Our bench machine takes the caps off 24 cryovials at once, fills the vials four at a time and screws the caps back on.
We need a cryovial rack with 24 places to carry the vials through it, and to store and wash between runs.

1. Places: 4 x 6 at 18 mm pitch, centred on the footprint, to suit the cap drivers and nozzles.
2. Vial: body 10.5 mm, height 48 mm, cap 12 mm. Its hollow foot is 9 mm inside and at least 3.5 mm deep, with four or six full-depth ribs up to 1 mm thick that run in at least 2 mm from the skirt.
3. No vial may turn under 0.3 N m on its cap, either way. Vials go in and out by gloved fingers, without a catch.
4. The capping head pushes down with 50 N over all 24 vials. No seat may sink more than 0.5 mm.
5. At least 15 mm of each vial stands clear above the rack.
6. Nest: microplate footprint to ANSI/SLAS 1, 127.76 x 85.48 mm, ±0.25 mm. Its locators are 6 mm high. A key in the middle of one long side is 48 mm long and 4.5 mm high and reaches 5 mm in from the footprint's edge. The rack must seat one way round only.
7. Empty racks stack three high under a 115 mm shelf, stand level, stay put at a 10 degree tilt and lift straight off.
8. One rack weighs 220 g at most.
9. Service from -80 °C to a 121 °C autoclave; detergent, 70% ethanol, and occasional bleach that is rinsed off. Spills must drain, with no crevices.
10. Volume: 200 sets of three a year. Aim for 45 dollars a rack, with tooling spread over three years.
11. The maker is a laboratory-ware firm with machining, sheet-metal, welding and finishing shops. It buys mouldings, castings, printed parts, springs and fasteners outside.

---

**What the vial and the capper ask**

The vial needs a guide high on its body, a seat under its foot and a stop against turning. The stop is the hard part. It has to work inside a 9 mm skirt, between ribs, at 0.3 N m. Two stops 7.2 mm apart each take 300 / 7.2 = 42 N. If all 24 drivers reach that torque together, the nest holds 24 x 0.3 = 7.2 N m, or about 60 N at each end of a 120 mm lever. The 50 N push is only about 2 N a vial, but it falls on a floor that spans the rack's whole width.

**Steel sheet or a moulding**

A polypropylene moulding would be light. A moulded stop could be 2 mm wide and 2.5 mm thick. Loaded 0.9 mm above its root, it sees 42 x 0.9 / (2.5 x 2² / 6) = 23 MPa, close to the material's yield of about 30 MPa. It would also need a mould for only 600 racks a year. Stainless sheet carries the load in a thinner stop and stands the freezer and the autoclave. I choose 316L: the low carbon suits welding, and the molybdenum helps against chloride left by bleach.

**A folded deck with a floor between its walls**

Two flat plates on four posts would also work. That is six pieces and eight joints, and any threads hold liquid. A tray with upturned walls and a deck welded in puts the cut edges on top, where gloves reach in. I turn the U over: deck and walls are one folded shell, and a toothed floor is welded between the walls. Each rack has two pieces and no bought parts.

The rack is 32 mm high and the floor's top is at 4.5 mm. A 48 mm vial then stands 4.5 + 48 - 32 = 20.5 mm above the deck, and 15.5 mm above the 5 mm lugs that hold a stack. A rack 34 mm high would leave only 13.5 mm there. Three racks make 96 mm. The deck holes are 11 mm, which gives the body 0.25 mm of play a side.

Both pieces are 1 mm sheet. A rack weighs about 177 g; at 1.5 mm it would weigh about 265 g, over the limit. As a plain plate resting on both walls, the floor sags 5 x 50 x 83.5³ / (384 x 193,000 x 10.6) = 0.19 mm. Its openings and recess raise that to an estimated 0.34 mm. At 0.8 mm the estimate becomes 0.34 / 0.8³ = 0.66 mm, which fails.

**Two teeth inside each foot**

Welded pins would mean 48 small parts a rack. Instead, two teeth are bent up from the ends of one 10.2 x 5 mm opening under each vial. Each tooth is 2 mm wide. Its outer corners lie 4.22 mm from the centre, so the 4.5 mm skirt radius clears their upright part by 0.28 mm. The rim comes to rest about 0.3 mm up on the bends at their roots, which centre it.

At its inner corners a tooth takes 35.8 degrees. Six ribs 1 mm thick take about 17.7 degrees each there, which leaves 60 - 35.8 - 17.7 = 6.5 degrees of play, or 0.18 mm a side. Teeth 6.6 mm apart would leave only 0.03 mm, which cutting and forming errors can use up.

I allow 0.1 mm in how far out a tooth stands, 0.1 mm in how the vial centres along the pair, 0.05 mm sideways and 0.025 mm at each flank. Towards a rib these take 0.5 x 0.2 + 0.87 x 0.075 = 0.17 mm, and towards the skirt about 0.22 mm. On these assumed errors both fit, but a rib by less than 0.02 mm, so the errors that the tools really hold must be worked out before release.

The flanks stand upright for 1.8 mm, so torque does not lift the vial. Above them a 1.2 mm point, rounded to R0.3, slopes at 50 degrees and turns a rib aside as the vial drops. The tip ends up 2.8 mm above the floor, inside the 3.5 mm hollow. Laid flat, each tooth needs about 4.2 mm of its 5.1 mm half of the opening, so there is little room for a taller one.

**Fitting the nest**

The walls' outside faces give the 85.48 mm width. The floor gives the length at the height of the locators: its ends are 127.76 mm apart, and its four corner ears fill out the footprint through steps in the walls' lower corners. The ears lie 3.5 to 4.5 mm above the nest, within reach of the 6 mm locators. They have 0.15 mm of play to each step lengthwise and 2 mm of room above.

One wall has a 51 x 5.5 mm notch, and the floor behind it is cut back to 6 mm from the wall's outside. The key passes with 1.5 mm at each end, 1 mm above and 1 mm behind. Turned round, the plain wall lands on the key and the rack does not seat.

**Stacking on a folded edge**

The bends have a 2 mm outside radius. An upper rack's walls would rest on them by their inner edges, where the curve slopes at 30 degrees, and any sideways shift would tilt the rack. So the middle 61 mm of each bend is left unfolded, as a flat tab flush with the wall's outside. The next rack's walls stand on these tabs.

On tabs alone, a wall would drop off once a rack lay more than 1 mm off centre across or 4 mm lengthwise. So four lugs, each 6 mm wide and 5 mm high, are bent up from the deck's long edges. They stand in the drain gaps of the next floor, with 0.5 mm of play across and 1 mm lengthwise, whichever way round that rack is. To hold it lengthwise they must rise past its floor, whose top is 4.5 mm up. They add forming, but the rack still lifts straight off; latches would make that less simple.

**Washing and draining**

The ends are open and each wall has six slots of 35.5 x 6 mm for water, steam and a brush. The floor touches the walls only at eight lands, each 8 mm long. Gaps of 2 mm or more between the lands drain the long edges, where a full-length joint would hold liquid.

**Making 600 a year**

A progressive die does not pay at this volume. Both blanks are laser cut, which also gives the teeth their pointed outline.

- **Shell:** a brake would need gapped tools and two bends. A small wiping tool first bends up the four lugs. A U-die with pockets for lugs and tabs then folds both walls in one stroke. Each tab needs a 1.5 mm relief at its ends, cut 2.5 mm in so that it passes the start of the bend; a lug's reliefs run 4.25 mm in. The slots, the notch and the windows under tabs and lugs are laser cut in the flat blank, because both must be free of the wall before the wall folds.
- **Floor:** bending teeth singly means 48 x 600 = 28,800 bends a year, so a comb die raises all 48 in one stroke. The inside radius is 1 mm, with round-ended reliefs beside each root.

Both pieces are tumbled to take off sharp edges.

**Order of assembly**

1. Lay the shell on its deck in a jig that clears the lugs.
2. Put the floor between the walls, teeth towards the deck. The ears place it lengthwise, the lands set the width, a block sets its height and pins centre the teeth under the holes.
3. Clamp the walls to the lands, tack the corners and check for twist.
4. TIG weld the eight lands from below, the two sides in turn, fused through so that no crevice stays in the joints. Run the four welds at the ears on into the 0.15 mm gaps between ears and walls, then dress them flush to keep the footprint.
5. Remove the heat tint and electropolish, which also passivates the welds.
6. Try vials and a nest gauge, then stack the racks.

**Check against the brief**

1. Grid: met, 4 x 6 at 18 mm, centred.
2. Vial fit: to be tested. The body has 0.25 mm a side in the deck. Six 1 mm ribs clear each tooth by 0.18 mm a side against errors of 0.17 mm, and the skirt clears it by 0.28 mm against 0.22 mm. The blank and the comb die must hold those errors. Try real vials before cutting tools.
3. Turning: missed as written, because a vial turns freely until its ribs meet the teeth, through about 6.5 degrees with six 1 mm ribs and 36.5 degrees with four, and further with thinner ribs, up to about 90 - 35.8 = 54 degrees with four very thin ones. A vial that drops in needs some play, so I ask the buyer whether the cap drivers can take up that largest turn before the vial is held. If they can't, a stop without play has to be worked out, which the model below doesn't have; its release waits for the answer. The hold after the free turn is to be tested. Ribs that bear on a tooth's inner corners, with a lever of 3.22 mm, raise its force from 42 N to about 300 / 6.44 = 47 N. At 47 N the worst stress is an estimated 210 MPa in the tooth's bend, above the handbook minimum of 170 MPa for annealed 316L's yield. Forming hardens the bend; whether by enough has to be worked out before the tools are cut, and if not, the floor needs sheet of a harder temper. Nothing catches the vial.
4. Sinking: to be tested; estimated 0.34 mm against 0.5 mm.
5. Vial above the rack: met, 20.5 mm above the deck and 15.5 mm above the lugs.
6. Nest: footprint met at nominal size, with ±0.25 mm after welding to be gauged. One way round: met.
7. Stack: height met, 96 mm, or 101 mm with the lugs on the top deck. Level: met, because the lugs hold each rack within 0.5 mm of centre across and 1 mm lengthwise, and a wall drops off its tab only beyond 1 mm and 4 mm. At a 10 degree tilt the lugs stop the upper racks, but the bottom one needs a friction coefficient of 0.18 on whatever it stands on; the whole pile is to be tested. A surface that grips less needs a mat or a lip. Lifting straight off: met.
8. Mass: met, about 177 g.
9. Temperature and washing: met by 316L and open drains, provided bleach is rinsed off. No crevices: met, because the weld also closes the four 0.15 mm gaps between the ears and the walls, which would hold liquid if left open.
10. Cost: not costed. Two pieces and no bought parts serve it. The estimated 14 dollars for dies leaves 31 of the 45 for the lug tool, steel, cutting, forming, welding and finishing, all still to be priced.
11. Maker: met, as both pieces are sheet-metal, welding and finishing work and no part is bought outside.

Weak spots:

- The notched wall stands on only about 4 mm of tab at each end, or 3 mm at one end when the rack lies hard against the lugs.
- The four lugs put short cut edges on top, near the corner vials, where gloves reach in. Tumbling takes off their sharpness, but a glove can still snag on them. This stays open: if gloves snag in a trial, the lugs need rounder corners than their present R0.5.
- Only the vial's weight keeps its rim centred on the bends. Lifted off them, the foot can shift up to 0.9 mm across the line of a tooth pair, beside the upright teeth, unless its ribs stop it. The vial can then lean, so entry into the cap drivers needs a trial, and I ask the buyer how much lean they take up.
- A rib that lands exactly on a tip needs a slight turn by hand.
- A nest with locators lower than the floor's underside, at 3.5 mm, would not hold the length, because the feet are only 123.36 mm long.
- The U-die and the comb die cost an estimated 25,000 dollars. Over three years and 1,800 racks that is about 14 dollars a rack, paid for flush tabs and pointed teeth. The tool for the lugs comes on top and isn't costed.
- The rack suits this one vial; a wider body needs another version.

design.py (build123d, millimetres) builds the pieces and their assembly, and ends with product, the parts list, where each made piece names the folder of its shop programs. Its other words: bodies: what moves as one, the first standing still; joins: how the copies of a body hold; joints: a tree, each at 0 in the pose drawn; after: joints that move first; loose: taken away before the rest moves; order: each copy with the way it comes from, and how far; show: about six seconds of the product at work; carries: the load of its use; yearly: how many are made in a year; spec: the ratings, loads, sizes and flows of such a product.

FILE: design.py
"""Stainless steel cryovial rack with 24 places; three racks in a pile."""
from build123d import *


# Rack
LENGTH, WIDTH = 127.76, 85.48       # ANSI/SLAS 1 microplate footprint
HEIGHT = 32                         # to the deck's top; the lugs stand above it
T = 1                               # sheet
COLUMNS, ROWS, PITCH = 6, 4, 18

# Each version of the rack takes one make of vial: this one a slim 1.5 ml cryovial of its maker's own sizes.
# Wider vials, such as the common 12.4 one, take other versions.
# The vial's foot is a skirt, 9 inside, with four or six ribs up to 1 thick
VIAL_D = 10.5                       # body

# Shell
BEND_R = 1                          # inside
HOLE_D = VIAL_D + 0.5
SLOT_L, SLOT_W, SLOT_R = 35.5, 6, 2
SLOT_COLUMNS, SLOT_PITCH_X = 3, 41
SLOT_ROWS, SLOT_PITCH_Z = 2, 9.5
SLOT_Z = 11.5                       # middle of the lower row
TAB_L, TAB_R = 61, 1                # flush with the walls' outside; they carry the walls of the next rack
RELIEF_W = 1.5                      # cut at each end of a tab
RELIEF_IN = 2.5                     # from the wall's outside
RELIEF_DOWN = 3.5                   # from the deck's top down the wall
STEP_W, STEP_H = 2.2, 6.5           # at the lower corners of the walls, for the floor's ears
NOTCH_L, NOTCH_H = 51, 5.5          # tells the two ways round apart; the opposite wall is plain
CORNER_R = 1
# Four lugs stand in the drains of the next rack's floor and keep its walls on the tabs
LUG_W, LUG_H, LUG_R = 6, 5, 0.5
LUG_PLAY = 0.5                      # across; twice as much lengthwise
LUG_IN = 2 * T + BEND_R + LUG_PLAY  # where a lug's bend begins, from the wall's outside
LUG_DOWN = 5                        # the window that a lug is cut from, from the deck's top down the wall

# Floor: its ends and ears are the footprint, so the nest's locators must stand 5 high or more
FLOOR_Z = 3.5                       # underside
LAND_L = 8                          # four lands touch each wall, set the rack's width and take the welds
DRAIN_W = T + 2 * LUG_PLAY          # open gap to the wall between the lands; takes the lugs of the rack below
EAR_PLAY = 0.15                     # to each step
EAR_R = 2                           # corners of the microplate footprint
RECESS_IN = 6                       # behind the notch, from the wall's outside
# Two teeth stand between the ribs of each vial's foot and stop it turning
TOOTH_SPAN = 7.2                    # between the middle planes of a pair
TOOTH_W, TOOTH_H = 2, 3
POINT_H, TIP_R = 1.2, 0.3           # the point turns a rib aside, the upright flanks take the torque

FIRST_X, FIRST_Y = -PITCH * (COLUMNS - 1) / 2, -PITCH * (ROWS - 1) / 2
FLOOR_W = WIDTH - 2 * T
EAR_X = LENGTH / 2 - STEP_W + EAR_PLAY      # where an ear begins
DRAIN_L = EAR_X - NOTCH_L / 2 - 2 * LAND_L  # the outer drains; the middle one is as long as the notch
DRAIN_X = (EAR_X + NOTCH_L / 2) / 2
LUG_X = EAR_X - LAND_L - 2 * LUG_PLAY - LUG_W / 2   # beside the outer lands
ROOT_W = TOOTH_W + RELIEF_W                 # where a tooth leaves the floor
OPENING_L, OPENING_W = TOOTH_SPAN + T + 2 * BEND_R, ROOT_W + RELIEF_W

# Pile, to the top deck: the walls of a rack stand level on the flat tabs below, kept there by lugs; nothing latches
PILE_HEIGHT = 3 * HEIGHT

# Use, in N and N mm; the vials' weights and the capper's loads are estimates
RACK_WEIGHT = 1.75
EMPTY_VIAL, FULL_VIAL = 0.02, 0.035
CAPPER_PUSH = 50                    # on all 24 vials together
CAP_TORQUE = 300                    # the most that a cap driver puts on one vial
SERVICE_C = [-80, 121]              # freezer to autoclave
LIFT = 40
VIAL_DEPTH = HEIGHT - FLOOR_Z - T

ON_EDGE = (Align.CENTER, Align.MIN)


def make_lugs():
    """Two lugs, one at each long edge of the deck, bent up from it."""
    with BuildPart() as lugs:
        with BuildSketch(Plane.YZ):
            with Locations((WIDTH / 2 - LUG_IN, HEIGHT + BEND_R)):
                Circle(BEND_R + T)
                Circle(BEND_R, mode=Mode.SUBTRACT)
                Rectangle(BEND_R + T, BEND_R + T, align=(Align.MIN, Align.MAX), mode=Mode.INTERSECT)
            with Locations((WIDTH / 2 - LUG_IN + BEND_R + T / 2, HEIGHT + BEND_R)):
                Rectangle(T, LUG_H - BEND_R, align=ON_EDGE)
            mirror(about=Plane.YZ)
        extrude(amount=LUG_W / 2, both=True)
    return lugs.part


def make_shell():
    """Deck and walls, folded from one blank. Origin: the middle, level with the feet; the notch is at -y."""
    with BuildPart() as shell:
        # folded section
        with BuildSketch(Plane.YZ) as section:
            Rectangle(WIDTH, HEIGHT, align=ON_EDGE)
            fillet(section.vertices().group_by(Axis.Y)[-1], BEND_R + T)
            with BuildSketch(mode=Mode.SUBTRACT) as inside:
                Rectangle(WIDTH - 2 * T, HEIGHT - T, align=ON_EDGE)
                fillet(inside.vertices().group_by(Axis.Y)[-1], BEND_R)
        extrude(amount=LENGTH / 2, both=True)

        # the middle of each bend is cut away, with a round-ended relief at each end
        with BuildSketch(Plane.XY.offset(HEIGHT)):
            with GridLocations(0, WIDTH, 1, 2):
                Rectangle(TAB_L + 2 * RELIEF_W, 2 * RELIEF_IN - RELIEF_W)
                with GridLocations(TAB_L + RELIEF_W, 0, 2, 1):
                    SlotOverall(2 * RELIEF_IN, RELIEF_W, rotation=90)
        extrude(amount=-RELIEF_DOWN, mode=Mode.SUBTRACT)

        # there the deck stays flat, as two tabs
        with BuildSketch(Plane.XY.offset(HEIGHT)):
            RectangleRounded(TAB_L, WIDTH, TAB_R)
        extrude(amount=-T)

        # windows that the lugs are cut from, with a round-ended relief on each side
        with BuildSketch(Plane.XY.offset(HEIGHT)):
            with GridLocations(2 * LUG_X, WIDTH, 2, 2):
                Rectangle(LUG_W + 2 * RELIEF_W, 2 * LUG_IN)
                with GridLocations(LUG_W + RELIEF_W, 0, 2, 1):
                    SlotOverall(2 * LUG_IN + RELIEF_W, RELIEF_W, rotation=90)
        extrude(amount=-LUG_DOWN, mode=Mode.SUBTRACT)

        # lugs, with rounded tops
        with GridLocations(2 * LUG_X, 0, 2, 1):
            add(make_lugs())
        fillet(shell.edges().filter_by(Axis.Y).group_by(Axis.Z)[-1], LUG_R)

        # vial holes
        with BuildSketch(Plane.XY.offset(HEIGHT)):
            with GridLocations(PITCH, PITCH, COLUMNS, ROWS):
                Circle(HOLE_D / 2)
        extrude(amount=-T, mode=Mode.SUBTRACT)

        # slots and corner steps, through both walls
        with BuildSketch(Plane.XZ):
            with Locations((0, SLOT_Z + SLOT_PITCH_Z / 2)):
                with GridLocations(SLOT_PITCH_X, SLOT_PITCH_Z, SLOT_COLUMNS, SLOT_ROWS):
                    RectangleRounded(SLOT_L, SLOT_W, SLOT_R)
            with GridLocations(LENGTH, 0, 2, 1):
                Rectangle(2 * STEP_W, STEP_H, align=ON_EDGE)
        extrude(amount=WIDTH / 2, both=True, mode=Mode.SUBTRACT)

        # notch
        with BuildSketch(Plane.XZ):
            Rectangle(NOTCH_L, NOTCH_H, align=ON_EDGE)
        extrude(amount=WIDTH / 2, mode=Mode.SUBTRACT)

        # round the corners of feet and steps
        across = shell.edges().filter_by(Axis.Y)
        feet = across.group_by(Axis.Z)[0]
        steps = across.filter_by_position(Axis.Z, STEP_H - T / 2, STEP_H + T / 2).group_by(Axis.X)
        fillet(feet + steps[0] + steps[-1], CORNER_R)
    return shell.part


def make_teeth():
    """Two pointed teeth, bent up at the ends of one opening in the floor."""
    with BuildPart() as teeth:
        # bent section
        with BuildSketch(Plane.XZ):
            with Locations((OPENING_L / 2, T + BEND_R)):
                Circle(BEND_R + T)
                Circle(BEND_R, mode=Mode.SUBTRACT)
                Rectangle(BEND_R + T, BEND_R + T, align=Align.MAX, mode=Mode.INTERSECT)
            with Locations((TOOTH_SPAN / 2, T + BEND_R)):
                Rectangle(T, TOOTH_H - BEND_R, align=ON_EDGE)
            mirror(about=Plane.YZ)
        extrude(amount=ROOT_W / 2, both=True)

        # a round-ended relief on each side leaves the root wider than the tooth
        with BuildSketch():
            with GridLocations(0, ROOT_W, 1, 2):
                SlotOverall(OPENING_L, RELIEF_W)
        extrude(amount=T + TOOTH_H, mode=Mode.SUBTRACT)

        # above the floor, only the pointed outline stays
        with BuildSketch(Plane.YZ) as outline:
            shoulder = T + TOOTH_H - POINT_H
            Polygon((-TOOTH_W / 2, 0), (TOOTH_W / 2, 0), (TOOTH_W / 2, shoulder), (0, T + TOOTH_H),
                    (-TOOTH_W / 2, shoulder), align=None)
            fillet(outline.vertices().sort_by(Axis.Y)[-1], TIP_R)
            Rectangle(ROOT_W, T, align=ON_EDGE)
        extrude(amount=OPENING_L / 2, both=True, mode=Mode.INTERSECT)
    return teeth.part


def make_floor():
    """Toothed plate between the walls. Origin: the middle of its underside; the recess is at -y."""
    with BuildPart() as floor:
        with BuildSketch():
            RectangleRounded(LENGTH, WIDTH, EAR_R)
            # the walls pass between the ears
            with GridLocations(0, WIDTH, 1, 2):
                Rectangle(2 * EAR_X, WIDTH - FLOOR_W, mode=Mode.SUBTRACT)
            # drains, which leave the lands standing
            with GridLocations(0, FLOOR_W, 1, 2):
                Rectangle(NOTCH_L, 2 * DRAIN_W, mode=Mode.SUBTRACT)
                with GridLocations(2 * DRAIN_X, 0, 2, 1):
                    RectangleRounded(DRAIN_L, 2 * DRAIN_W, CORNER_R, mode=Mode.SUBTRACT)
            # recess
            with Locations((0, -WIDTH / 2)):
                Rectangle(NOTCH_L, 2 * RECESS_IN, mode=Mode.SUBTRACT)
            # the openings that the teeth come out of
            with GridLocations(PITCH, PITCH, COLUMNS, ROWS):
                RectangleRounded(OPENING_L, OPENING_W, RELIEF_W / 2, mode=Mode.SUBTRACT)
        extrude(amount=T)

        # a pair of teeth under every vial hole
        with GridLocations(PITCH, PITCH, COLUMNS, ROWS):
            add(make_teeth())
    return floor.part


if __name__ == "__main__":
    shell, floor = make_shell(), make_floor()
    racks = [Location((0, 0, i * HEIGHT), (0, 0, turn)) for i, turn in enumerate((0, 180, 180))]
    assembly = Compound(children=[
        *[rack * shell for rack in racks],  # Shell
        *[rack * Location((0, 0, FLOOR_Z)) * floor for rack in racks],  # Floor
    ])


def rack_steps(n):
    """The floor goes in between the walls from below; a jig sets its height while it is welded."""
    return [{"put": [f"Shell-{n}"]}, {"put": [f"Floor-{n}"], "from": [0, 0, -1], "travel": 15}]


def rack_act(act, n, start, end, newtons, **more):
    """Rack n is pinched across its walls, at the bar between the slots, and moved up or down."""
    return {"act": act, "from": start, "to": end, "grip": f"Shell-{n}",
            "at": [0, -WIDTH / 2, (n - 1) * HEIGHT + SLOT_Z + SLOT_PITCH_Z / 2], "by": ["weight"],
            "curve": [[start, newtons], [end, newtons]], "source": "worked", **more}


def vial_act(act, by, curve):
    """A vial is moved in a corner place of the top rack."""
    return {"act": act, "mate": "slim 1.5 ml cryovial with a ribbed foot", "from": curve[0][0], "to": curve[-1][0],
            "hold": "Shell-3", "at": [FIRST_X, FIRST_Y, PILE_HEIGHT], "by": [by], "curve": curve, "source": "worked"}


STEEL = {"material": "stainless steel 316L", "finish": "polished stainless steel"}

product = {
    "name": "Stainless steel cryovial rack, 24 positions, pile of three",
    "yearly": 200,                  # about 600 single racks, counted as piles of three
    "pieces": {"Shell": {"folder": "shell", **STEEL}, "Floor": {"folder": "floor", **STEEL}},
    "bodies": {"bottom rack": ["Shell-1", "Floor-1"],
               "middle rack": ["Shell-2", "Floor-2"],
               "top rack": ["Shell-3", "Floor-3"]},
    # a short TIG seam from below at each of the eight lands, fused through so that no crevice stays;
    # the four at the ears run on into the gaps between ears and walls
    "joins": [[f"Floor-{n}", f"Shell-{n}", "weld"] for n in (1, 2, 3)],
    "joints": [
        # the top rack rests on the middle one, but is taken away first and does not rise with it
        {"name": "lift top", "type": "slide", "on": "bottom rack", "moves": "top rack",
         "at": [0, 0, 2 * HEIGHT], "axis": [0, 0, 1], "range": [0, 2 * LIFT], "loose": True},
        {"name": "lift middle", "type": "slide", "on": "bottom rack", "moves": "middle rack",
         "at": [0, 0, HEIGHT], "axis": [0, 0, 1], "range": [0, LIFT], "loose": True,
         "after": {"lift top": 2 * LIFT}}],
    "order": [
        *[{"group": f"rack {n}", "steps": rack_steps(n)} for n in (1, 2, 3)],
        {"put": ["@rack 1"]},
        {"put": ["@rack 2"], "from": [0, 0, 1], "travel": LIFT},
        {"put": ["@rack 3"], "from": [0, 0, 1], "travel": LIFT}],
    "show": [{"move": {"lift top": 2 * LIFT}, "seconds": 1.5},
             {"move": {"lift middle": LIFT}, "seconds": 1.5},
             {"move": {"lift middle": 0}, "seconds": 1.5},
             {"move": {"lift top": 0}, "seconds": 1.5}],
    # in the machine, a rack stands alone in the nest
    "carries": [{"on": ["Floor-1"], "newtons": CAPPER_PUSH}],
    "spec": {
        "size": [LENGTH, WIDTH, PILE_HEIGHT + LUG_H],
        "grams": 530,
        # a microplate's footprint without its flange; holes and teeth have the vial maker's own sizes
        "mates": [["Floor-1", "SBS plate"]],
        "wetted": [],               # the sample meets only vial and cap
        "meets": ["water", "ethanol", "autoclave"],
        "range_c": SERVICE_C, "celsius": SERVICE_C, "use": "indoor, wet",
        # the cap's torque is a couple on a pair of teeth, given here as the force on one
        "loads": [{"on": "Floor-1", "newtons": CAP_TORQUE / TOOTH_SPAN, "way": [0, 1, 0],
                   "at": [FIRST_X + TOOTH_SPAN / 2, FIRST_Y - TOOTH_W / 2, FLOOR_Z + T + (TOOTH_H - POINT_H) / 2]}],
        "acts": [
            rack_act("lift", 3, 0, 2 * LIFT, RACK_WEIGHT, joint="lift top", hold="Shell-2"),
            rack_act("lift", 2, 0, LIFT, RACK_WEIGHT, joint="lift middle", hold="Shell-1"),
            vial_act("vial into hole", "weight", [[VIAL_DEPTH, -EMPTY_VIAL], [0, -EMPTY_VIAL]]),
            # degrees and N mm, for six ribs that start on the tips; the hand sets the rise at the stop
            vial_act("turn vial until it seats", "its ribs slide down the teeth's points, then stop on their flanks",
                     [[0, 0.03], [3, -0.04], [26, -0.04], [27, 0.03], [33, 0.03], [35, 10]]),
            # one rack with its vials, not the pile
            rack_act("plate in nest", 1, LIFT, 0, -RACK_WEIGHT - COLUMNS * ROWS * EMPTY_VIAL, mate="SBS nest"),
            rack_act("plate from nest", 1, 0, LIFT, RACK_WEIGHT + COLUMNS * ROWS * FULL_VIAL, mate="SBS nest"),
            vial_act("tube from hole", "weight", [[0, FULL_VIAL], [VIAL_DEPTH, FULL_VIAL]]),
            rack_act("pile rack", 3, 2 * LIFT, 0, -RACK_WEIGHT, joint="lift top", hold="Shell-2")]},
}
